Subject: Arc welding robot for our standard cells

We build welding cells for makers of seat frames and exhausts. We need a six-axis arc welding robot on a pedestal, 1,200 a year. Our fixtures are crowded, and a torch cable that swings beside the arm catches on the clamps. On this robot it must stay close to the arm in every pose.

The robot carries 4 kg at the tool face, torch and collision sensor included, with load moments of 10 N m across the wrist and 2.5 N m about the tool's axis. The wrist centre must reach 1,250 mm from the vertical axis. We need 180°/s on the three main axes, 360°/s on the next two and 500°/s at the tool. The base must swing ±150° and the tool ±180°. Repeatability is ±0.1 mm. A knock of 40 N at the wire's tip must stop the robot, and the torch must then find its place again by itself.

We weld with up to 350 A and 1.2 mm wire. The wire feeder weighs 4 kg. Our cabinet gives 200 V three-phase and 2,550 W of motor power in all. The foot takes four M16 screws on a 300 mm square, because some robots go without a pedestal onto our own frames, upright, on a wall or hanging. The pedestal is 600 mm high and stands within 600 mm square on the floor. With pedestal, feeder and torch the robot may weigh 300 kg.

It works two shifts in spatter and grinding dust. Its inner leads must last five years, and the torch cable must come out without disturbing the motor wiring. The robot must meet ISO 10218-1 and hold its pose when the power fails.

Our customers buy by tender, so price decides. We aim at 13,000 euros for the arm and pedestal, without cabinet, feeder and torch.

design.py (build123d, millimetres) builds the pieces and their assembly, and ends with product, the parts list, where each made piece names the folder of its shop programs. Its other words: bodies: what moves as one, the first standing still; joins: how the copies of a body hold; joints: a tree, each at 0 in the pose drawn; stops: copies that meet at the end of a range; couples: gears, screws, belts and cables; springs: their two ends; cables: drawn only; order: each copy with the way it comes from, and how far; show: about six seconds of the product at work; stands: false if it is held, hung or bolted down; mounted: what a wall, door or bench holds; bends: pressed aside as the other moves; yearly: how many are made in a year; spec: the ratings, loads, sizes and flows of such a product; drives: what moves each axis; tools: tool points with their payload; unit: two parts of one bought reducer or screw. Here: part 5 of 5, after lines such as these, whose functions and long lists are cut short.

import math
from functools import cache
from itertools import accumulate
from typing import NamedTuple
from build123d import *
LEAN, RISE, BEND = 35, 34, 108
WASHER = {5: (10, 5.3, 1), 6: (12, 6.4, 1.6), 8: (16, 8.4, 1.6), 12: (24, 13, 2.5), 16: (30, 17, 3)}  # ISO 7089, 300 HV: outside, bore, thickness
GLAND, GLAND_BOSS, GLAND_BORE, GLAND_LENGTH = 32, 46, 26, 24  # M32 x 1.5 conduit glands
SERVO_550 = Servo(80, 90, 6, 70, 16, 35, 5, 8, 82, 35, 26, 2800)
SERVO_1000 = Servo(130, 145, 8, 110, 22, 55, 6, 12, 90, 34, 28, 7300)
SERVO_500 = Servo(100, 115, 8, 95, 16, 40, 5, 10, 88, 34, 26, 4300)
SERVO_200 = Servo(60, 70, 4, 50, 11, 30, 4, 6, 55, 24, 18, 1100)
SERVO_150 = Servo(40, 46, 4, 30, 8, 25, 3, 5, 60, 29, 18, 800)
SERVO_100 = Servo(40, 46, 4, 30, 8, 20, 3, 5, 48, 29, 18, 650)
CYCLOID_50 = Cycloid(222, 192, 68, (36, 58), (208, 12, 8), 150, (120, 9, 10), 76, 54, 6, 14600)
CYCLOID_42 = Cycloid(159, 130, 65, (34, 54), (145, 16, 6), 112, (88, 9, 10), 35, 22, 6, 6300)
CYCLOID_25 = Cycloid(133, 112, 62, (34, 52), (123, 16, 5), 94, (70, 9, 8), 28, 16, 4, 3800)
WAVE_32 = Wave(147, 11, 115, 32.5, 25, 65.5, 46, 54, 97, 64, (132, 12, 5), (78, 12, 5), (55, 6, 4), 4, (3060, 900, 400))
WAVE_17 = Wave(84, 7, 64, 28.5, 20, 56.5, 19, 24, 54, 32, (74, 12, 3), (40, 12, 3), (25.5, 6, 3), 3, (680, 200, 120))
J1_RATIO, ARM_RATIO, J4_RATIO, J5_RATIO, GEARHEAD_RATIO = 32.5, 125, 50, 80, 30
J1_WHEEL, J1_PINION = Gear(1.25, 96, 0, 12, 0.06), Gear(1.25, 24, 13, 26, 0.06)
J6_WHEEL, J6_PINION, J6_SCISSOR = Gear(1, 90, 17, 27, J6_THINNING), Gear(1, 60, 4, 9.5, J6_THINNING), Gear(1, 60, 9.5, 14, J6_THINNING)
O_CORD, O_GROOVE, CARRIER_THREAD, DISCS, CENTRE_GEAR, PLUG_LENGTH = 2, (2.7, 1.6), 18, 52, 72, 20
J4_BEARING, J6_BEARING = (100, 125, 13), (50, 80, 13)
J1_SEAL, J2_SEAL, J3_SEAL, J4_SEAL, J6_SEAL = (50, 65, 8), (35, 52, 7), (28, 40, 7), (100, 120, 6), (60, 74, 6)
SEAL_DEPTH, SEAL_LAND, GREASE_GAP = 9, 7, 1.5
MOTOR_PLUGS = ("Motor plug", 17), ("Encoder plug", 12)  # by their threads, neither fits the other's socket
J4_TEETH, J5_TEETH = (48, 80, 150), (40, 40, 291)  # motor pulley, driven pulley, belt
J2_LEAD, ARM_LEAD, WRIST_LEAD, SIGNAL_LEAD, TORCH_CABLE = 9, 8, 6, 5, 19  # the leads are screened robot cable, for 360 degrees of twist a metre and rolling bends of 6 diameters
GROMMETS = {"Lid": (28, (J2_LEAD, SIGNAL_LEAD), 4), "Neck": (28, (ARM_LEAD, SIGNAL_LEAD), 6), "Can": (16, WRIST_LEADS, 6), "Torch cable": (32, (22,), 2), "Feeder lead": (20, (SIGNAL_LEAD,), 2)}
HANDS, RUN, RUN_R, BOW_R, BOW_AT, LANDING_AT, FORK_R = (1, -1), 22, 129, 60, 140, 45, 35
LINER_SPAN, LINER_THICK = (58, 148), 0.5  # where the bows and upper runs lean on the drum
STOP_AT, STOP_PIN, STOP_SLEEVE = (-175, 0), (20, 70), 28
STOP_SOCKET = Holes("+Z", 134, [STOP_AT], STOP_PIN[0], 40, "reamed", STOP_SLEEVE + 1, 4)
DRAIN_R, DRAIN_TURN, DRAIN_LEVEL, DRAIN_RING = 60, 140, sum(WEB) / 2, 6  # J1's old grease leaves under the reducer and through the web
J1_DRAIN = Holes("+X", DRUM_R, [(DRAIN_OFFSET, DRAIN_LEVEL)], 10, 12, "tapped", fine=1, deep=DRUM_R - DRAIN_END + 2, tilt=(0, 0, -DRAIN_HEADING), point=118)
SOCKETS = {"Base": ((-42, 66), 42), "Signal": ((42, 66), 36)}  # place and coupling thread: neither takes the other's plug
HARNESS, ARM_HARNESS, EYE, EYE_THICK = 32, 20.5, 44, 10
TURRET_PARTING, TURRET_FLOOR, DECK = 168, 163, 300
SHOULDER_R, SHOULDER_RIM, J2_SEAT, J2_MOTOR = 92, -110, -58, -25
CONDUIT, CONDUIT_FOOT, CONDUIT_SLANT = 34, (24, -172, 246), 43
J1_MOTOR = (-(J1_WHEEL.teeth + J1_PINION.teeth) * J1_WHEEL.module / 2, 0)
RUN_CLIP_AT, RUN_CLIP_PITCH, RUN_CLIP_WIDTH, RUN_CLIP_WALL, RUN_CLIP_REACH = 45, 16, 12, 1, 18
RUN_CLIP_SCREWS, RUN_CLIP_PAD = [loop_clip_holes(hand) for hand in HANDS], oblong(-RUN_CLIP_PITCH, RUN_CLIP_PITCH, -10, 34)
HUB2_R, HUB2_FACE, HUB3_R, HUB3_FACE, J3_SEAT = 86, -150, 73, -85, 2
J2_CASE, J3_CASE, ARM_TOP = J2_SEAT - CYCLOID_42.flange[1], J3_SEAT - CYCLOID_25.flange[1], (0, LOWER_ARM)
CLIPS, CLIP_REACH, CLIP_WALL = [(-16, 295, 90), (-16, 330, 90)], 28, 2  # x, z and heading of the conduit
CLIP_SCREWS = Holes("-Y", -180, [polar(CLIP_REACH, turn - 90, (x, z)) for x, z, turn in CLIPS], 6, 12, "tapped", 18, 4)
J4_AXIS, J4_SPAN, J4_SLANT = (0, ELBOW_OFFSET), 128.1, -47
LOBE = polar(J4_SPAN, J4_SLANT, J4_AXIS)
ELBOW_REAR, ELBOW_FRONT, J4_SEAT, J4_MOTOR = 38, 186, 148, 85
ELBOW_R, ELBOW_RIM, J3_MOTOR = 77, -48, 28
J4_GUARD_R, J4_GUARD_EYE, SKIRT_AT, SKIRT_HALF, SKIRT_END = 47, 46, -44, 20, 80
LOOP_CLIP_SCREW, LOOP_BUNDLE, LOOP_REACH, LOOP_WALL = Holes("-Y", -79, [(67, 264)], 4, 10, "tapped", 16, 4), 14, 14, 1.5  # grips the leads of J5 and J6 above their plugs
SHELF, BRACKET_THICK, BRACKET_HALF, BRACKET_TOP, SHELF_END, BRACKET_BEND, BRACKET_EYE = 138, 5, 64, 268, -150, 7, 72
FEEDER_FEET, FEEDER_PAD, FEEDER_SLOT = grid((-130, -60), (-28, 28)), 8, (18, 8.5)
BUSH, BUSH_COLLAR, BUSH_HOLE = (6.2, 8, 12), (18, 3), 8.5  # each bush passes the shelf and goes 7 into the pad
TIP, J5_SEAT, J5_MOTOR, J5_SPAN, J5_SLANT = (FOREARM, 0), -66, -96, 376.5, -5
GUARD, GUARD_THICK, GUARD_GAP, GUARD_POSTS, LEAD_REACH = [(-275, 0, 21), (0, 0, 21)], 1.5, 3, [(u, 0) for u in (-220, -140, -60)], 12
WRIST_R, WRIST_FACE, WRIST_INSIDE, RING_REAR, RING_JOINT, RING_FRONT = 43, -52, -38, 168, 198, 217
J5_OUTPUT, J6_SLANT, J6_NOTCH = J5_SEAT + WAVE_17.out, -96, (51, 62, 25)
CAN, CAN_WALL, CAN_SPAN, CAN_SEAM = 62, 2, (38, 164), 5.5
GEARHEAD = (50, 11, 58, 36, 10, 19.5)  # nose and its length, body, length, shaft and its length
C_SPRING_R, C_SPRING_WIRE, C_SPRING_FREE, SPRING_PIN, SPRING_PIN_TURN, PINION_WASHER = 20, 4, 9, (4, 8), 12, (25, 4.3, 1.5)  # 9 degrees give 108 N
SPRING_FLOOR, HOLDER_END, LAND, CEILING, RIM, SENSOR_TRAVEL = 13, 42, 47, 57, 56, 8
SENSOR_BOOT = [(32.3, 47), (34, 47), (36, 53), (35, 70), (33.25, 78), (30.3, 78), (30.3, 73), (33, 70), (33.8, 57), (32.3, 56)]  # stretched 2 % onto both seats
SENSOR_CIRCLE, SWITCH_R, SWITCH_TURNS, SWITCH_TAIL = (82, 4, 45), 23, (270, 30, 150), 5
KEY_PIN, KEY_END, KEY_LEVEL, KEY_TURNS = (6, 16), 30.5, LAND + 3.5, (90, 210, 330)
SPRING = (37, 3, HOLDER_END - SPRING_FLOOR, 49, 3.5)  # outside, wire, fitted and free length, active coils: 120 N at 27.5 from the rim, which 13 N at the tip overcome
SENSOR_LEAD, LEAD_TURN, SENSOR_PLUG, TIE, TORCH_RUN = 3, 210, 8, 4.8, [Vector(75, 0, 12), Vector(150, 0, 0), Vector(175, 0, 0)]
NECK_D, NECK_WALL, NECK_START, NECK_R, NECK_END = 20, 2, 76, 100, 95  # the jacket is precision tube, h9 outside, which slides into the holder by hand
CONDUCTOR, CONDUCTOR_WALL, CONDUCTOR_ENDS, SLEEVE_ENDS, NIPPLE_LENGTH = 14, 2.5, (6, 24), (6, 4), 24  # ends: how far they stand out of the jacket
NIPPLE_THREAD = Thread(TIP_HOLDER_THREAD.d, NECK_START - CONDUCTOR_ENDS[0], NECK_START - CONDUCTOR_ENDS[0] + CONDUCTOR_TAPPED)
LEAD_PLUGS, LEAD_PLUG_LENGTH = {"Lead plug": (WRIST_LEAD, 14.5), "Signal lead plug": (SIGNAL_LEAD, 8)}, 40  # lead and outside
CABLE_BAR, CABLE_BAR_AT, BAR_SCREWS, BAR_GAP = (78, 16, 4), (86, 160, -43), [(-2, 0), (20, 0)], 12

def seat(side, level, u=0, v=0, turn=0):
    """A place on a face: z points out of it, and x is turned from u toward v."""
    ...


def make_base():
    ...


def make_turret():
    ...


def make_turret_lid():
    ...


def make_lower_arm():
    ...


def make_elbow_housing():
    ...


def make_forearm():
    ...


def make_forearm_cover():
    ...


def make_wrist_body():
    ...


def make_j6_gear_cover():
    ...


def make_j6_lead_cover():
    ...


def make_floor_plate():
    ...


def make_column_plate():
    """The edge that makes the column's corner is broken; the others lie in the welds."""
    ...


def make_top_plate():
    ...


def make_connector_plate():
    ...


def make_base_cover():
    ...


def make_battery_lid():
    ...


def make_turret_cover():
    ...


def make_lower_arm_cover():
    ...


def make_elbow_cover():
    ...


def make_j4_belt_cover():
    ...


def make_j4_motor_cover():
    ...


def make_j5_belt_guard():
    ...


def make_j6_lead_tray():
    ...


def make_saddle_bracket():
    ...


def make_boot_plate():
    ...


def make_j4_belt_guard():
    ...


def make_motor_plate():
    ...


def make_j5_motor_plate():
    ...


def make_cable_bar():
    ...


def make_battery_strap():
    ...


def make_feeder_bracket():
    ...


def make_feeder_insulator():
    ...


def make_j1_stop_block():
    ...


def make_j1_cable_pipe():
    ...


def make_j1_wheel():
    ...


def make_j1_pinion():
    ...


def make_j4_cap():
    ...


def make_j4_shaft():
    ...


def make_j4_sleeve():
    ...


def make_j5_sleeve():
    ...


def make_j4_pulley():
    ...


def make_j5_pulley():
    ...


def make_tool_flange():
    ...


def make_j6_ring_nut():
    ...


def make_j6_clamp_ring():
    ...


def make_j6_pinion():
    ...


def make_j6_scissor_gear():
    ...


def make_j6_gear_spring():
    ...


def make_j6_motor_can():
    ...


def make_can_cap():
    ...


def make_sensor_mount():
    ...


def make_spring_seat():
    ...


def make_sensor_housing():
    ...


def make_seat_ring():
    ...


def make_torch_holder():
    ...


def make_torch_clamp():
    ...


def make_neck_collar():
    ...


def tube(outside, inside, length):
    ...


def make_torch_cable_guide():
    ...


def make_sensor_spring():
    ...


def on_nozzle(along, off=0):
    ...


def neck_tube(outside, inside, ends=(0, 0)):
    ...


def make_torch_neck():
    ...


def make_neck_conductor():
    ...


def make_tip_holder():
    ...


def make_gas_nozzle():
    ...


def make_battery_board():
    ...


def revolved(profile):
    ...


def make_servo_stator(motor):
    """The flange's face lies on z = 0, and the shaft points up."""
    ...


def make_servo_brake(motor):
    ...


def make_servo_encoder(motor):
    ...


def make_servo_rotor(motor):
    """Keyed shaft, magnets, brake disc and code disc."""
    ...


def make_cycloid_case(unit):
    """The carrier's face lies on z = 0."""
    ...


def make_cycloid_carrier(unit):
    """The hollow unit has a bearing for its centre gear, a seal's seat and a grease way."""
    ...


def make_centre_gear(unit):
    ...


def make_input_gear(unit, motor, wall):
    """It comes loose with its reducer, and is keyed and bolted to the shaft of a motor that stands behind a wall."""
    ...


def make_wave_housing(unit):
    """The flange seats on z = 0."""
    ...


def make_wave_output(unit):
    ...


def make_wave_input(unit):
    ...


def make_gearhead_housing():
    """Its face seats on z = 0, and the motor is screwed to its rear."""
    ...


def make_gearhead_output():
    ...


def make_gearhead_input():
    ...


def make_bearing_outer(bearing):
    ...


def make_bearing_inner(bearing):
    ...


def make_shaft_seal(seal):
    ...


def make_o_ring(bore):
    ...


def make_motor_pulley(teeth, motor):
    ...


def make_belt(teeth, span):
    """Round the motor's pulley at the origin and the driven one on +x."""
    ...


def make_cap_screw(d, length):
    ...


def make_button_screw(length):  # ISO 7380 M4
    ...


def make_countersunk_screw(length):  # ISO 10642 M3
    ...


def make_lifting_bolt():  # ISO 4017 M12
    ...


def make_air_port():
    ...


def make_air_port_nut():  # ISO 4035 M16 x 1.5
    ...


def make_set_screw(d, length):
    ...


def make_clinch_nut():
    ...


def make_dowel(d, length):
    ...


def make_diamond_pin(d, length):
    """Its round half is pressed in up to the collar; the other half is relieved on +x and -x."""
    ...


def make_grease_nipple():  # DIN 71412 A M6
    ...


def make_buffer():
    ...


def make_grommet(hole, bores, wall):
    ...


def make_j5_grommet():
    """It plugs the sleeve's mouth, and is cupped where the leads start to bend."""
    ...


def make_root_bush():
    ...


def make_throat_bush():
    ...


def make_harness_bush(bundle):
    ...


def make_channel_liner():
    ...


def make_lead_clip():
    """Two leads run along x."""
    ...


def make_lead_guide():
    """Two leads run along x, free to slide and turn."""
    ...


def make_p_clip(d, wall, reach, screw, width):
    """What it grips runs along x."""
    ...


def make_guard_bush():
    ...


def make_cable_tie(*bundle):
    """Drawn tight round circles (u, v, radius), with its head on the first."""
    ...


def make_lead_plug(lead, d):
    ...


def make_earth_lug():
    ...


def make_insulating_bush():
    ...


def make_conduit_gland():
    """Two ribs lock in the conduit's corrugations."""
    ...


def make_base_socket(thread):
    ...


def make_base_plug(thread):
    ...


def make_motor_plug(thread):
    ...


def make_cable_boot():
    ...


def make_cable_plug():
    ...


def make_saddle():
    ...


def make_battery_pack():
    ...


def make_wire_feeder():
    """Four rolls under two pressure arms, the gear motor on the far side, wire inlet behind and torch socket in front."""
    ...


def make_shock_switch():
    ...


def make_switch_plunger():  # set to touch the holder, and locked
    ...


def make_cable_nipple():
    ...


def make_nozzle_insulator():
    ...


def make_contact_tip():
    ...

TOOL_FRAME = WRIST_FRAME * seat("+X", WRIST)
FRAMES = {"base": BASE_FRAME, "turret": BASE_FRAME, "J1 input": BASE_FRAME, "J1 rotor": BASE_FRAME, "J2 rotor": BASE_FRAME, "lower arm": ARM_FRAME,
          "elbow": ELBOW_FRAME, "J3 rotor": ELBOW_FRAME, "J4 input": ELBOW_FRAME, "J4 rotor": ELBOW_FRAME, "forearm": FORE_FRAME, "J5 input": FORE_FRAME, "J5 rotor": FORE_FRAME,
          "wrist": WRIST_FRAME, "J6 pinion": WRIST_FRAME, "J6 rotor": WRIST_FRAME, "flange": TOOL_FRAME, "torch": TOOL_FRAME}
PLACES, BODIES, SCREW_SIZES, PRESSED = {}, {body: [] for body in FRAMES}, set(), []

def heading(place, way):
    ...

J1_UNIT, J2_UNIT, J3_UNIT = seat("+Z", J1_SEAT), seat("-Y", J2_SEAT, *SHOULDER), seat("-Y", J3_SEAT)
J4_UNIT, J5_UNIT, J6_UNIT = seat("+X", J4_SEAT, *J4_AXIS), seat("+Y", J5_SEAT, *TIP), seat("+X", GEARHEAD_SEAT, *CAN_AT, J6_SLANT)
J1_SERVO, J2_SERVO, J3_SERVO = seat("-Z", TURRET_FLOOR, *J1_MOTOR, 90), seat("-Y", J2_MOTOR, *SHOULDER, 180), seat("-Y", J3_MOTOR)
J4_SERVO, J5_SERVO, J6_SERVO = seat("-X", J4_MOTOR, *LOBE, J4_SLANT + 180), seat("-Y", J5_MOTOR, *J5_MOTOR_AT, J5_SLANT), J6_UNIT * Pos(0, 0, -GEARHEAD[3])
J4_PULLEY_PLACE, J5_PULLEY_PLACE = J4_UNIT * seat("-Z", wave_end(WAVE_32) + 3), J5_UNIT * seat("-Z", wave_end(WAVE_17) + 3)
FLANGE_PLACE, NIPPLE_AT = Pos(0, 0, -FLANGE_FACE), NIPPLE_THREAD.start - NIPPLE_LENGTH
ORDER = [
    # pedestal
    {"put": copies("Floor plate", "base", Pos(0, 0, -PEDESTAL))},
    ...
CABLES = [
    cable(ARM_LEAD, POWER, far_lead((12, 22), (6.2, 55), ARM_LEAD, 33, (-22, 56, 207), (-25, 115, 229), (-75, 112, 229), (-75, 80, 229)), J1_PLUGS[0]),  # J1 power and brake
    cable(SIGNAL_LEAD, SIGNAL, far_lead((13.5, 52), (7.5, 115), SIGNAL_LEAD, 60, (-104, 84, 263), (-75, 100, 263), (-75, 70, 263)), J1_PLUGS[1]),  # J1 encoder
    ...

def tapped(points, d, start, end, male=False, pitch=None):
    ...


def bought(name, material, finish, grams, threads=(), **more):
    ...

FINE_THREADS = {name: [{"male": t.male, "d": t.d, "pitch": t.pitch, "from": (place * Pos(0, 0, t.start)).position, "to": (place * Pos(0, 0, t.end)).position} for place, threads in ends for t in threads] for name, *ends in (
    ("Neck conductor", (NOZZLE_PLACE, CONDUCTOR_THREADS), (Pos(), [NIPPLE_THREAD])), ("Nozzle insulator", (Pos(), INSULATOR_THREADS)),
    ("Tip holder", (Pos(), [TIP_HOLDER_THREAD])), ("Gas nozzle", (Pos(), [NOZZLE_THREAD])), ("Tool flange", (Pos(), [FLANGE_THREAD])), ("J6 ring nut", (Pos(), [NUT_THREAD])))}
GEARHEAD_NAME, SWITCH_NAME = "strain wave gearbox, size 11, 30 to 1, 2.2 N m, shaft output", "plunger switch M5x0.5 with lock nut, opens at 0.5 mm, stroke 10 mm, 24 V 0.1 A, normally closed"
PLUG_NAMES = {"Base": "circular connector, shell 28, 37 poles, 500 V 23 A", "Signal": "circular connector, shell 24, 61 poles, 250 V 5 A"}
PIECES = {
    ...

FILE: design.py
    **{f"{name} socket": bought(f"{PLUG_NAMES[name]}, flange socket", "aluminium 6061", "grey paint", 2.6 * d, tapped([(0, 0)], d, 24, 8, True, 1.5)) for name, (at, d) in SOCKETS.items()},
    **{f"{name} plug": bought(f"{PLUG_NAMES[name]}, cable plug", "aluminium 6061", "grey paint", 6.2 * d, tapped([(0, 0)], d, 10, 24, False, 1.5)) for name, (at, d) in SOCKETS.items()},
    **{name: bought(f"keyed circular plug M{d}, {rating}", "brass", "black plastic", 1.5 * d, tapped([(0, 0)], d, 0, -7, True, 1)) for (name, d), rating in zip(MOTOR_PLUGS, ("7 poles, 630 V 25 A", "8 poles, 30 V 2 A"))},
    "Lead plug": bought("keyed in-line power plug and socket, 14.5 mm, 5 poles and earth, 630 V 8 A", "PA6", "black plastic", 10),
    "Signal lead plug": bought("keyed in-line plug and socket, 8 mm, screened, 6 poles, 30 V 1.5 A", "PA6", "black plastic", 3),
    "Sensor plug": bought("keyed in-line plug and socket, 8 mm, sealed, 3 poles, 60 V 3 A", "PA6", "black plastic", 3),
    "Earth lug": bought("crimp ring terminal M4, bare, 1.5-2.5 mm2", "copper, tinned", "tin", 0.8),
    **{name: bought(f"split rubber strain relief bush {EYE}, for a bundle of {d}", "rubber", "black rubber", 14) for name, d in (("Harness bush", HARNESS), ("Arm harness bush", ARM_HARNESS))},
    "Harness clip": bought(f"P-clip {RUN}, {RUN_CLIP_WIDTH} wide, vinyl-dipped, M5", "steel", "black plastic", 8),
    "Channel liner": bought(f"self-adhesive slide tape {LINER_SPAN[1] - LINER_SPAN[0]} x {LINER_THICK}, UHMW-PE", "UHMW-PE", "black plastic", 36, flexible=True),
    "Conduit clip": bought("P-clip for corrugated conduit 34, M6", "steel", "zinc steel", 24), "Lead clip": bought("cable clip for two leads, 6 and 5, M4", "PA6", "black plastic", 0.8),
    "Lead guide": bought("cable guide loop, window 14 x 7, M4", "PA6", "black plastic", 0.6), "Loop clip": bought(f"P-clip {LOOP_BUNDLE}, M4", "PA6", "black plastic", 1.2),
    "Guard bush": bought(f"snap-in grommet, nylon, hole {J4_GUARD_EYE}, wall {GUARD_THICK}, with rounded mouth", "PA6", "black plastic", 1.5),
    "Plug tie": bought(f"cable tie {TIE} x 120", "PA6", "black plastic", 0.8),
    "Insulating bush": bought("insulating flanged bush {} x {} x {}, collar {} x {}, epoxy glass".format(*BUSH, *BUSH_COLLAR), "FR4", "#c9c48a plastic", 1.7),
    "Conduit gland": bought(f"locking gland M{GLAND}x1.5 for corrugated conduit {CONDUIT}", "PA6", "black plastic", 16, tapped([(0, 0)], GLAND, 0, -11, True, 1.5)),
    "Cable boot": bought("angled cable gland M16 with rubber boot", "rubber", "black rubber", 110, tapped([(0, 0)], 16, 0, -13, True, 1.5)),
    "Cable plug": bought("in-line cable plug, 19 mm, 12 poles, 48 V 5 A", "PA6", "dark grey plastic", 45),
    "Cable saddle": bought("cable saddle clamp 14, two holes", "steel", "zinc steel", 11),
    **{name: bought(f"spacer sleeve 4.3 x 8 x {length}", "steel", "zinc steel", length / 3) for name, length in (("Bar spacer", BAR_GAP), ("Guard spacer", GUARD_GAP))},
    "Battery pack": bought("primary lithium thionyl chloride pack, 2 x AA, 3.6 V, with fuse and leads", "PVC", "blue plastic", 40),
    "Shock switch": bought(SWITCH_NAME, "stainless steel", "stainless steel", 4, tapped([(0, 0)], 5, 10, SWITCH_TAIL, True, 0.5)), "Switch plunger": bought(SWITCH_NAME, "stainless steel", "stainless steel", 0.5),
    "Cable nipple": bought("torch cable nipple M10x1, swaged on its cable, 350 A", "brass", "brass", 38, tapped([(0, 0)], NIPPLE_THREAD.d, 0, 12, True, NIPPLE_THREAD.pitch)),
    "Nipple boot": bought("insulating boot 16 x 19.5 x 30, silicone", "rubber", "black rubber", 3.5),
    "Neck sleeve": bought("braided glass insulating sleeving 14 x 16, for 600 C", "glass fabric", "white plastic", 12),
    "Nozzle insulator": bought("MIG nozzle insulator, 350 A, M14x1 in M20x1, silicone-bonded mica for 500 C, with brass thread inserts", "mica", "#efece2 plastic", 16, FINE_THREADS["Nozzle insulator"]),
    "Contact tip": bought("MIG contact tip M6 x 40 for 1.2 mm wire", "copper", "copper", 13, tapped([(0, 0)], 6, 0, -9, True)),
    "Wire feeder": bought("four-roll wire feeder, 48 V 100 W, 22 m/min", "aluminium 6061", "#2b2c30 paint", 4000, tapped(FEEDER_FEET, 6, SHELF + FEEDER_PAD, SHELF + FEEDER_PAD + 11))}


def hinge(name, on, moves, place, *limits):
    """A hinge about the z of a place in the frame of the body that carries it."""
    place = FRAMES[on] * place
    return {"name": name, "type": "hinge", "on": on, "moves": moves, "at": place.position, "axis": heading(place, (0, 0, 1)), **({"range": list(limits)} if limits else {})}


def drive(joint, motor, rated, peak, speed):
    return {"joint": joint, "by": [f"{motor} stator-1", f"{motor} rotor-1"], "rated": rated, "peak": peak, "speed": speed, "brake": True}


def on_tool(*at):
    return (TOOL_FRAME * Pos(*at)).position


def placed(piece, part):
    return [place * part for place in PLACES[piece]]


if __name__ == "__main__":
    assembly = Compound(children=[
        *placed("Floor plate", make_floor_plate()),  # Floor plate
        *placed("Column plate", make_column_plate()),  # Column plate
        *placed("Top plate", make_top_plate()),  # Top plate
        *placed("J1 reducer case", make_cycloid_case(CYCLOID_50)),  # J1 reducer case
        *placed("J1 reducer carrier", make_cycloid_carrier(CYCLOID_50)),  # J1 reducer carrier
        *placed("J1 reducer input gear", make_centre_gear(CYCLOID_50)),  # J1 reducer input gear
        *placed("J1 O-ring", make_o_ring(CYCLOID_50.pilot - 2 * O_GROOVE[1])),  # J1 O-ring
        *placed("J1 wheel", make_j1_wheel()),  # J1 wheel
        *placed("Turret", make_turret()),  # Turret
        *placed("J1 cable pipe", make_j1_cable_pipe()),  # J1 cable pipe
        *placed("J1 shaft seal", make_shaft_seal(J1_SEAL)),  # J1 shaft seal
        *placed("J1 stop block", make_j1_stop_block()),  # J1 stop block
        *placed("Base", make_base()),  # Base
        *placed("Base cover", make_base_cover()),  # Base cover
        *placed("Drain O-ring", make_o_ring(DRAIN_RING)),  # Drain O-ring
        *placed("Drain plug", make_set_screw(J1_DRAIN.d, 8)),  # Drain plug
        *placed("Stop pin", make_dowel(*STOP_PIN)),  # Stop pin
        *placed("Stop sleeve", tube(STOP_SLEEVE, STOP_PIN[0] - 0.5, STOP_PIN[1] - STOP_SOCKET.depth)),  # Stop sleeve
        *placed("J1 motor stator", make_servo_stator(SERVO_550)),  # J1 motor stator
        *placed("J1 motor brake", make_servo_brake(SERVO_550)),  # J1 motor brake
        *placed("J1 motor encoder", make_servo_encoder(SERVO_550)),  # J1 motor encoder
        *placed("J1 motor rotor", make_servo_rotor(SERVO_550)),  # J1 motor rotor
        *placed("J1 pinion", make_j1_pinion()),  # J1 pinion
        *placed("Grease nipple", make_grease_nipple()),  # Grease nipple
        *placed("Grease plug", make_set_screw(8, 8)),  # Grease plug
        *placed("Harness bush", make_harness_bush(HARNESS)),  # Harness bush
        *placed("Arm harness bush", make_harness_bush(ARM_HARNESS)),  # Arm harness bush
        *placed("Harness clip", make_p_clip(RUN, RUN_CLIP_WALL, RUN_CLIP_REACH, RUN_CLIP_SCREWS[0].d, RUN_CLIP_WIDTH)),  # Harness clip
        *placed("Channel liner", make_channel_liner()),  # Channel liner
        *placed("Motor plug", make_motor_plug(MOTOR_PLUGS[0][1])),  # Motor plug
        *placed("Encoder plug", make_motor_plug(MOTOR_PLUGS[1][1])),  # Encoder plug
        *placed("J2 reducer case", make_cycloid_case(CYCLOID_42)),  # J2 reducer case
        *placed("J2 reducer carrier", make_cycloid_carrier(CYCLOID_42)),  # J2 reducer carrier
        *placed("J2 reducer input gear", make_input_gear(CYCLOID_42, SERVO_1000, J2_MOTOR - J2_SEAT)),  # J2 reducer input gear
        *placed("J2 O-ring", make_o_ring(CYCLOID_42.pilot - 2 * O_GROOVE[1])),  # J2 O-ring
        *placed("J2 shaft seal", make_shaft_seal(J2_SEAL)),  # J2 shaft seal
        *placed("J2 carrier O-ring", make_o_ring(J2_SEAL[1] + 2 * SEAL_LAND)),  # J2 carrier O-ring
        *placed("J2 motor stator", make_servo_stator(SERVO_1000)),  # J2 motor stator
        *placed("J2 motor brake", make_servo_brake(SERVO_1000)),  # J2 motor brake
        *placed("J2 motor encoder", make_servo_encoder(SERVO_1000)),  # J2 motor encoder
        *placed("J2 motor rotor", make_servo_rotor(SERVO_1000)),  # J2 motor rotor
        *placed("Turret lid", make_turret_lid()),  # Turret lid
        *placed("Lifting bolt", make_lifting_bolt()),  # Lifting bolt
        *placed("Lid grommet", make_grommet(*GROMMETS["Lid"])),  # Lid grommet
        *placed("Lower arm", make_lower_arm()),  # Lower arm
        *placed("J3 reducer case", make_cycloid_case(CYCLOID_25)),  # J3 reducer case
        *placed("J3 reducer carrier", make_cycloid_carrier(CYCLOID_25)),  # J3 reducer carrier
        *placed("J3 reducer input gear", make_input_gear(CYCLOID_25, SERVO_500, J3_MOTOR - J3_SEAT)),  # J3 reducer input gear
        *placed("J3 O-ring", make_o_ring(CYCLOID_25.pilot - 2 * O_GROOVE[1])),  # J3 O-ring
        *placed("Elbow housing", make_elbow_housing()),  # Elbow housing
        *placed("J3 shaft seal", make_shaft_seal(J3_SEAL)),  # J3 shaft seal
        *placed("J3 carrier O-ring", make_o_ring(J3_SEAL[1] + 2 * SEAL_LAND)),  # J3 carrier O-ring
        *placed("J3 motor stator", make_servo_stator(SERVO_500)),  # J3 motor stator
        *placed("J3 motor brake", make_servo_brake(SERVO_500)),  # J3 motor brake
        *placed("J3 motor encoder", make_servo_encoder(SERVO_500)),  # J3 motor encoder
        *placed("J3 motor rotor", make_servo_rotor(SERVO_500)),  # J3 motor rotor
        *placed("Neck grommet", make_grommet(*GROMMETS["Neck"])),  # Neck grommet
        *placed("Buffer", make_buffer()),  # Buffer
        *placed("J4 reducer housing", make_wave_housing(WAVE_32)),  # J4 reducer housing
        *placed("J4 reducer output", make_wave_output(WAVE_32)),  # J4 reducer output
        *placed("J4 wave generator", make_wave_input(WAVE_32)),  # J4 wave generator
        *placed("J4 pulley", make_j4_pulley()),  # J4 pulley
        *placed("J4 shaft", make_j4_shaft()),  # J4 shaft
        *placed("J4 sleeve", make_j4_sleeve()),  # J4 sleeve
        *placed("J4 bearing outer ring", make_bearing_outer(J4_BEARING)),  # J4 bearing outer ring
        *placed("J4 bearing inner ring", make_bearing_inner(J4_BEARING)),  # J4 bearing inner ring
        *placed("J4 cap", make_j4_cap()),  # J4 cap
        *placed("J4 shaft seal", make_shaft_seal(J4_SEAL)),  # J4 shaft seal
        *placed("Wrist motor stator", make_servo_stator(SERVO_200)),  # Wrist motor stator
        *placed("Wrist motor brake", make_servo_brake(SERVO_200)),  # Wrist motor brake
        *placed("Wrist motor encoder", make_servo_encoder(SERVO_200)),  # Wrist motor encoder
        *placed("Wrist motor rotor", make_servo_rotor(SERVO_200)),  # Wrist motor rotor
        *placed("Motor plate", make_motor_plate()),  # Motor plate
        *placed("J4 motor pulley", make_motor_pulley(J4_TEETH[0], SERVO_200)),  # J4 motor pulley
        *placed("J4 belt", make_belt(J4_TEETH, J4_SPAN)),  # J4 belt
        *placed("J4 belt guard", make_j4_belt_guard()),  # J4 belt guard
        *placed("Guard bush", make_guard_bush()),  # Guard bush
        *placed("Loop clip", make_p_clip(LOOP_BUNDLE, LOOP_WALL, LOOP_REACH, LOOP_CLIP_SCREW.d, 10)),  # Loop clip
        *placed("J4 motor cover", make_j4_motor_cover()),  # J4 motor cover
        *placed("Forearm", make_forearm()),  # Forearm
        *placed("J5 reducer housing", make_wave_housing(WAVE_17)),  # J5 reducer housing
        *placed("J5 reducer output", make_wave_output(WAVE_17)),  # J5 reducer output
        *placed("J5 wave generator", make_wave_input(WAVE_17)),  # J5 wave generator
        *placed("J5 pulley", make_j5_pulley()),  # J5 pulley
        *placed("J5 motor stator", make_servo_stator(SERVO_150)),  # J5 motor stator
        *placed("J5 motor brake", make_servo_brake(SERVO_150)),  # J5 motor brake
        *placed("J5 motor encoder", make_servo_encoder(SERVO_150)),  # J5 motor encoder
        *placed("J5 motor rotor", make_servo_rotor(SERVO_150)),  # J5 motor rotor
        *placed("J5 motor plate", make_j5_motor_plate()),  # J5 motor plate
        *placed("J5 motor pulley", make_motor_pulley(J5_TEETH[0], SERVO_150)),  # J5 motor pulley
        *placed("J5 belt", make_belt(J5_TEETH, J5_SPAN)),  # J5 belt
        *placed("Guard spacer", tube(8, 4.3, GUARD_GAP)),  # Guard spacer
        *placed("J5 belt guard", make_j5_belt_guard()),  # J5 belt guard
        *placed("Lead clip", make_lead_clip()),  # Lead clip
        *placed("Lead guide", make_lead_guide()),  # Lead guide
        *placed("Root bush", make_root_bush()),  # Root bush
        *placed("Throat bush", make_throat_bush()),  # Throat bush
        *placed("Torch cable guide", make_torch_cable_guide()),  # Torch cable guide
        *placed("J6 gear cover", make_j6_gear_cover()),  # J6 gear cover
        *placed("J6 shaft seal", make_shaft_seal(J6_SEAL)),  # J6 shaft seal
        *placed("J6 clamp ring", make_j6_clamp_ring()),  # J6 clamp ring
        *placed("J6 ring nut", make_j6_ring_nut()),  # J6 ring nut
        *placed("Wrist body", make_wrist_body()),  # Wrist body
        *placed("J6 gearhead housing", make_gearhead_housing()),  # J6 gearhead housing
        *placed("J6 gearhead output", make_gearhead_output()),  # J6 gearhead output
        *placed("J6 wave generator", make_gearhead_input()),  # J6 wave generator
        *placed("J6 pinion", make_j6_pinion()),  # J6 pinion
        *placed("J6 scissor gear", make_j6_scissor_gear()),  # J6 scissor gear
        *placed("J6 gear spring", make_j6_gear_spring()),  # J6 gear spring
        *placed("Spring pin", tube(SPRING_PIN[0], 2.4, SPRING_PIN[1])),  # Spring pin
        *placed("Pinion washer", tube(*PINION_WASHER)),  # Pinion washer
        *placed("J6 motor stator", make_servo_stator(SERVO_100)),  # J6 motor stator
        *placed("J6 motor brake", make_servo_brake(SERVO_100)),  # J6 motor brake
        *placed("J6 motor encoder", make_servo_encoder(SERVO_100)),  # J6 motor encoder
        *placed("J6 motor rotor", make_servo_rotor(SERVO_100)),  # J6 motor rotor
        *placed("J6 bearing outer ring", make_bearing_outer(J6_BEARING)),  # J6 bearing outer ring
        *placed("J6 bearing inner ring", make_bearing_inner(J6_BEARING)),  # J6 bearing inner ring
        *placed("Tool flange", make_tool_flange()),  # Tool flange
        *placed("Can gasket", tube(CAN + 1, GEARHEAD[2] - 0.2, CAN_SEAM)),  # Can gasket
        *placed("J6 motor can", make_j6_motor_can()),  # J6 motor can
        *placed("Can cap", make_can_cap()),  # Can cap
        *placed("Can grommet", make_grommet(*GROMMETS["Can"])),  # Can grommet
        *placed("J5 sleeve", make_j5_sleeve()),  # J5 sleeve
        *placed("J5 grommet", make_j5_grommet()),  # J5 grommet
        *placed("J6 lead tray", make_j6_lead_tray()),  # J6 lead tray
        *placed("J6 lead cover", make_j6_lead_cover()),  # J6 lead cover
        *placed("Battery board", make_battery_board()),  # Battery board
        *placed("Battery pack", make_battery_pack()),  # Battery pack
        *placed("Battery strap", make_battery_strap()),  # Battery strap
        *placed("Battery lid", make_battery_lid()),  # Battery lid
        *placed("Earth lug", make_earth_lug()),  # Earth lug
        *placed("Connector plate", make_connector_plate()),  # Connector plate
        *placed("Clinch nut M4", make_clinch_nut()),  # Clinch nut M4
        *placed("Base socket", make_base_socket(SOCKETS["Base"][1])),  # Base socket
        *placed("Base plug", make_base_plug(SOCKETS["Base"][1])),  # Base plug
        *placed("Signal socket", make_base_socket(SOCKETS["Signal"][1])),  # Signal socket
        *placed("Signal plug", make_base_plug(SOCKETS["Signal"][1])),  # Signal plug
        *placed("Conduit gland", make_conduit_gland()),  # Conduit gland
        *placed("Turret cover", make_turret_cover()),  # Turret cover
        *placed("Air port", make_air_port()),  # Air port
        *placed("Air port nut", make_air_port_nut()),  # Air port nut
        *placed("Cable boot", make_cable_boot()),  # Cable boot
        *placed("Boot plate", make_boot_plate()),  # Boot plate
        *placed("Conduit clip", make_p_clip(CONDUIT, CLIP_WALL, CLIP_REACH, CLIP_SCREWS.d, 14)),  # Conduit clip
        *placed("Lower arm cover", make_lower_arm_cover()),  # Lower arm cover
        *placed("Lead plug", make_lead_plug(*LEAD_PLUGS["Lead plug"])),  # Lead plug
        *placed("Signal lead plug", make_lead_plug(*LEAD_PLUGS["Signal lead plug"])),  # Signal lead plug
        *placed("Elbow cover", make_elbow_cover()),  # Elbow cover
        *placed("Forearm cover", make_forearm_cover()),  # Forearm cover
        *placed("J4 belt cover", make_j4_belt_cover()),  # J4 belt cover
        *placed("Torch cable grommet", make_grommet(*GROMMETS["Torch cable"])),  # Torch cable grommet
        *placed("Feeder lead grommet", make_grommet(*GROMMETS["Feeder lead"])),  # Feeder lead grommet
        *placed("Cable saddle", make_saddle()),  # Cable saddle
        *placed("Saddle bracket", make_saddle_bracket()),  # Saddle bracket
        *placed("Cable plug", make_cable_plug()),  # Cable plug
        *placed("Bar spacer", tube(8, 4.3, BAR_GAP)),  # Bar spacer
        *placed("Cable bar", make_cable_bar()),  # Cable bar
        *placed("Feeder bracket", make_feeder_bracket()),  # Feeder bracket
        *placed("Feeder insulator", make_feeder_insulator()),  # Feeder insulator
        *placed("Wire feeder", make_wire_feeder()),  # Wire feeder
        *placed("Insulating bush", make_insulating_bush()),  # Insulating bush
        *placed("Sensor mount", make_sensor_mount()),  # Sensor mount
        *placed("Spring seat", make_spring_seat()),  # Spring seat
        *placed("Shock switch", make_shock_switch()),  # Shock switch
        *placed("Switch plunger", make_switch_plunger()),  # Switch plunger
        *placed("Sensor plug", make_lead_plug(SENSOR_LEAD, SENSOR_PLUG)),  # Sensor plug
        *placed("Plug tie", make_cable_tie((0, 0, TORCH_CABLE / 2), ((TORCH_CABLE + SENSOR_PLUG) / 2, 0, SENSOR_PLUG / 2))),  # Plug tie
        *placed("Sensor spring", make_sensor_spring()),  # Sensor spring
        *placed("Seat ring", make_seat_ring()),  # Seat ring
        *placed("Torch holder", make_torch_holder()),  # Torch holder
        *placed("Key pin", make_dowel(*KEY_PIN)),  # Key pin
        *placed("Sensor housing", make_sensor_housing()),  # Sensor housing
        *placed("Sensor boot", revolved(SENSOR_BOOT)),  # Sensor boot
        *placed("Torch clamp", make_torch_clamp()),  # Torch clamp
        *placed("Torch neck", make_torch_neck()),  # Torch neck
        *placed("Neck conductor", make_neck_conductor()),  # Neck conductor
        *placed("Neck sleeve", neck_tube(NECK_D - 2 * NECK_WALL, CONDUCTOR, SLEEVE_ENDS)),  # Neck sleeve
        *placed("Neck collar", make_neck_collar()),  # Neck collar
        *placed("Cable nipple", make_cable_nipple()),  # Cable nipple
        *placed("Nipple boot", tube(19.5, NECK_D - 2 * NECK_WALL - 0.2, NECK_START - NIPPLE_AT)),  # Nipple boot
        *placed("Nozzle insulator", make_nozzle_insulator()),  # Nozzle insulator
        *placed("Tip holder", make_tip_holder()),  # Tip holder
        *placed("Contact tip", make_contact_tip()),  # Contact tip
        *placed("Gas nozzle", make_gas_nozzle()),  # Gas nozzle
        *placed("Set screw M4x6", make_set_screw(4, 6)),  # Set screw M4x6
        *placed("Dowel 3x10", make_dowel(3, 10)),  # Dowel 3x10
        *placed("Button screw M4x8", make_button_screw(8)),  # Button screw M4x8
        *placed("Button screw M4x6", make_button_screw(6)),  # Button screw M4x6
        *placed("Button screw M4x20", make_button_screw(20)),  # Button screw M4x20
        *placed("Dowel 10x24", make_dowel(10, 24)),  # Dowel 10x24
        *placed("Diamond pin 3x10", make_diamond_pin(3, 10)),  # Diamond pin 3x10
        *placed("Diamond pin 4x10", make_diamond_pin(4, 10)),  # Diamond pin 4x10
        *placed("Diamond pin 6x16", make_diamond_pin(6, 16)),  # Diamond pin 6x16
        *placed("Diamond pin 10x24", make_diamond_pin(10, 24)),  # Diamond pin 10x24
        *placed("Washer M5", tube(*WASHER[5])),  # Washer M5
        *placed("Washer M6", tube(*WASHER[6])),  # Washer M6
        *placed("Washer M8", tube(*WASHER[8])),  # Washer M8
        *placed("Washer M12", tube(*WASHER[12])),  # Washer M12
        *placed("Washer M16", tube(*WASHER[16])),  # Washer M16
        *placed("Set screw M6x16", make_set_screw(6, 16)),  # Set screw M6x16
        *placed("Countersunk screw M3x10", make_countersunk_screw(10)),  # Countersunk screw M3x10
        *placed("Screw M3x8", make_cap_screw(3, 8)),  # Screw M3x8
        *placed("Screw M3x12", make_cap_screw(3, 12)),  # Screw M3x12
        *placed("Screw M3x14", make_cap_screw(3, 14)),  # Screw M3x14
        *placed("Screw M3x20", make_cap_screw(3, 20)),  # Screw M3x20
        *placed("Screw M4x10", make_cap_screw(4, 10)),  # Screw M4x10
        *placed("Screw M4x12", make_cap_screw(4, 12)),  # Screw M4x12
        *placed("Screw M4x16", make_cap_screw(4, 16)),  # Screw M4x16
        *placed("Screw M4x20", make_cap_screw(4, 20)),  # Screw M4x20
        *placed("Screw M5x12", make_cap_screw(5, 12)),  # Screw M5x12
        *placed("Screw M5x16", make_cap_screw(5, 16)),  # Screw M5x16
        *placed("Screw M5x20", make_cap_screw(5, 20)),  # Screw M5x20
        *placed("Screw M5x35", make_cap_screw(5, 35)),  # Screw M5x35
        *placed("Screw M6x12", make_cap_screw(6, 12)),  # Screw M6x12
        *placed("Screw M6x16", make_cap_screw(6, 16)),  # Screw M6x16
        *placed("Screw M6x25", make_cap_screw(6, 25)),  # Screw M6x25
        *placed("Screw M6x40", make_cap_screw(6, 40)),  # Screw M6x40
        *placed("Screw M8x16", make_cap_screw(8, 16)),  # Screw M8x16
        *placed("Screw M8x25", make_cap_screw(8, 25)),  # Screw M8x25
        *placed("Screw M8x30", make_cap_screw(8, 30)),  # Screw M8x30
        *placed("Screw M8x35", make_cap_screw(8, 35)),  # Screw M8x35
        *placed("Screw M10x25", make_cap_screw(10, 25)),  # Screw M10x25
        *placed("Screw M10x35", make_cap_screw(10, 35)),  # Screw M10x35

        *placed("Screw M16x45", make_cap_screw(16, 45)),  # Screw M16x45
    ])

product = {
    "name": "Six-axis hollow-arm arc welding robot, 4 kg", "yearly": 1200, "pieces": PIECES, "bodies": BODIES, "order": ORDER,
    "joins": [
        *([f"Column plate-{k + 1}", other, "weld"] for k in range(4) for other in ("Floor plate-1", "Top plate-1", f"Column plate-{(k + 1) % 4 + 1}")),  # MAG fillets
        *([a, b, "press"] for a, b in PRESSED), ["Neck collar-1", "Torch neck-1", "weld"],  # TIG, in a jig that sets the tool point
        ["Channel liner-1", "Base-1", "glue"],  # by its own acrylic adhesive, on a primer
        ["Seat ring-1", "Sensor housing-1", "glue"], ["Cable plug-1", "Cable saddle-4", "clamp"], ["Plug tie-1", "Sensor plug-1", "tie"], ["Guard bush-1", "J4 belt guard-1", "snap"],
        *([f"{a} grommet-1", b, "snap"] for a, b in (("Lid", "Turret lid-1"), ("Neck", "Elbow housing-1"), ("Can", "Can cap-1"), ("Torch cable", "J4 belt cover-1"), ("Feeder lead", "J4 belt cover-1")))],
    "joints": [
        hinge("J1", "base", "turret", J1_UNIT, -170, 170),
        hinge("J2", "turret", "lower arm", J2_UNIT, -155 - LEAN, 90 - LEAN),  # -155 to +90 from upright
        hinge("J3", "lower arm", "elbow", seat("-Y", J3_SEAT, *ARM_TOP), -85 + LEAN - RISE, 180 + LEAN - RISE),  # -85 to +180 from square to the lower arm, between the buffers; with J2, -170 to +180 from level
        hinge("J4", "elbow", "forearm", J4_UNIT, -155, 155),
        hinge("J5", "forearm", "wrist", seat("-Y", J5_OUTPUT, *TIP), -45 + BEND - 90, 225 + BEND - 90),  # -45 to +225 from square to the forearm
        hinge("J6", "wrist", "flange", seat("+X", RING_JOINT), -205, 205),
        hinge("J1 input", "turret", "J1 input", J1_UNIT), hinge("J1 rotor", "turret", "J1 rotor", Pos(*J1_MOTOR, TURRET_FLOOR)),
        hinge("J2 rotor", "turret", "J2 rotor", J2_SERVO), hinge("J3 rotor", "elbow", "J3 rotor", J3_SERVO),
        hinge("J4 input", "elbow", "J4 input", J4_UNIT), hinge("J4 rotor", "elbow", "J4 rotor", seat("+X", J4_MOTOR, *LOBE)),
        hinge("J5 input", "forearm", "J5 input", J5_PULLEY_PLACE), hinge("J5 rotor", "forearm", "J5 rotor", J5_SERVO),
        hinge("J6 pinion", "wrist", "J6 pinion", J6_UNIT), hinge("J6 rotor", "wrist", "J6 rotor", J6_SERVO),
        {"name": "shock", "type": "slide", "on": "flange", "moves": "torch", "at": on_tool(0, 0, 40), "axis": heading(TOOL_FRAME, (0, 0, -1)), "range": [0, SENSOR_TRAVEL]}],  # it also tips 10 degrees any way
    "stops": [{"joint": "shock", "at": 0, "between": ["Key pin-1", "Seat ring-1"]}, {"joint": "shock", "at": SENSOR_TRAVEL, "between": ["Torch holder-1", "Spring seat-1"]}],
    "bends": [["Sensor boot-1", "Torch clamp-1"]],
    "springs": [{"copy": "Sensor spring-1", "from": ["flange", on_tool(0, 0, SPRING_FLOOR)], "to": ["torch", on_tool(0, 0, SPRING_FLOOR + SPRING[2])]}],
    "couples": [
        {"follows": "J1 input", "drive": "J1", "ratio": -J1_RATIO, "between": ["J1 reducer input gear-1", "J1 reducer carrier-1"], "unit": True},
        {"follows": "J1 rotor", "drive": "J1 input", "ratio": -J1_WHEEL.teeth / J1_PINION.teeth, "between": ["J1 pinion-1", "J1 wheel-1"]},
        {"follows": "J2 rotor", "drive": "J2", "ratio": -ARM_RATIO, "between": ["J2 reducer input gear-1", "J2 reducer case-1"], "unit": True},
        {"follows": "J3 rotor", "drive": "J3", "ratio": ARM_RATIO, "between": ["J3 reducer input gear-1", "J3 reducer carrier-1"], "unit": True},
        {"follows": "J4 input", "drive": "J4", "ratio": -J4_RATIO, "between": ["J4 wave generator-1", "J4 reducer output-1"], "unit": True},
        {"follows": "J4 rotor", "drive": "J4 input", "between": ["J4 motor pulley-1", "J4 pulley-1"], "belt": "J4 belt-1"},
        {"follows": "J5 input", "drive": "J5", "ratio": -J5_RATIO, "between": ["J5 wave generator-1", "J5 reducer output-1"], "unit": True},
        {"follows": "J5 rotor", "drive": "J5 input", "between": ["J5 motor pulley-1", "J5 pulley-1"], "belt": "J5 belt-1"},
        {"follows": "J6 pinion", "drive": "J6", "ratio": -J6_WHEEL.teeth / J6_PINION.teeth, "between": ["J6 pinion-1", "Tool flange-1"]},
        {"follows": "J6 rotor", "drive": "J6 pinion", "ratio": -GEARHEAD_RATIO, "between": ["J6 wave generator-1", "J6 gearhead output-1"], "unit": True}],
    # Rated: the motor's torque (1.75, 4.77, 1.59, 0.64, 0.48, 0.32 N m) x ratio (130, 125, 125, 83.3, 80, 45) x efficiency, or the reducer's rating if that is less; J4's reducer drags 0.3 N m.
    # At full speed, which lasts for a move only, the motors run at 4400 to 5800 rpm. J2's has 0.6 N m an ampere, so 159 V of back EMF at its 4375 rpm.
    "drives": [drive("J1", "J1 motor", 180, 545, 210), drive("J2", "J2 motor", 412, 1030, 210), drive("J3", "J3 motor", 160, 480, 210),
               drive("J4", "Wrist motor", 28, 84, 420), drive("J5", "J5 motor", 22, 43, 420), drive("J6", "J6 motor", 3.2, 6.5, 600)],
    "tools": [{"on": "Tool flange-1", "at": on_tool(0, 0, 0), "payload_kg": 4}],  # sensor and torch count toward it
    "cables": CABLES,
    "show": [{"move": {"J1": -28, "J2": -52, "J3": 4, "J4": 25, "J5": 42, "J6": -50}, "seconds": 1.5},
             {"move": {"J1": 28, "J2": -52, "J3": 4, "J4": -25, "J5": 42, "J6": 50}, "seconds": 2, "steady": True},
             {"move": {"J1": 45, "J2": -25, "J3": 30, "J4": -60, "J5": 70, "J6": 170}, "seconds": 1.2},
             {"move": {"J1": 0, "J2": 0, "J3": 0, "J4": 0, "J5": 0, "J6": 0}, "seconds": 1.3}],
    "stands": False, "mounted": ["Floor plate-1"],
    "spec": {"grams": 170000 + 88000 + 4000 + 2000,
             "volts": 200, "watts": 2550, "mates": [["Base-1", "holes 300"]],
             "flows": [{"of": "shielding gas", "bar": 0.2, "in": on_tool(0, 0, NIPPLE_AT + 4), "out": on_tool(*on_nozzle(80, 5)), "bore": 1.5}]}}
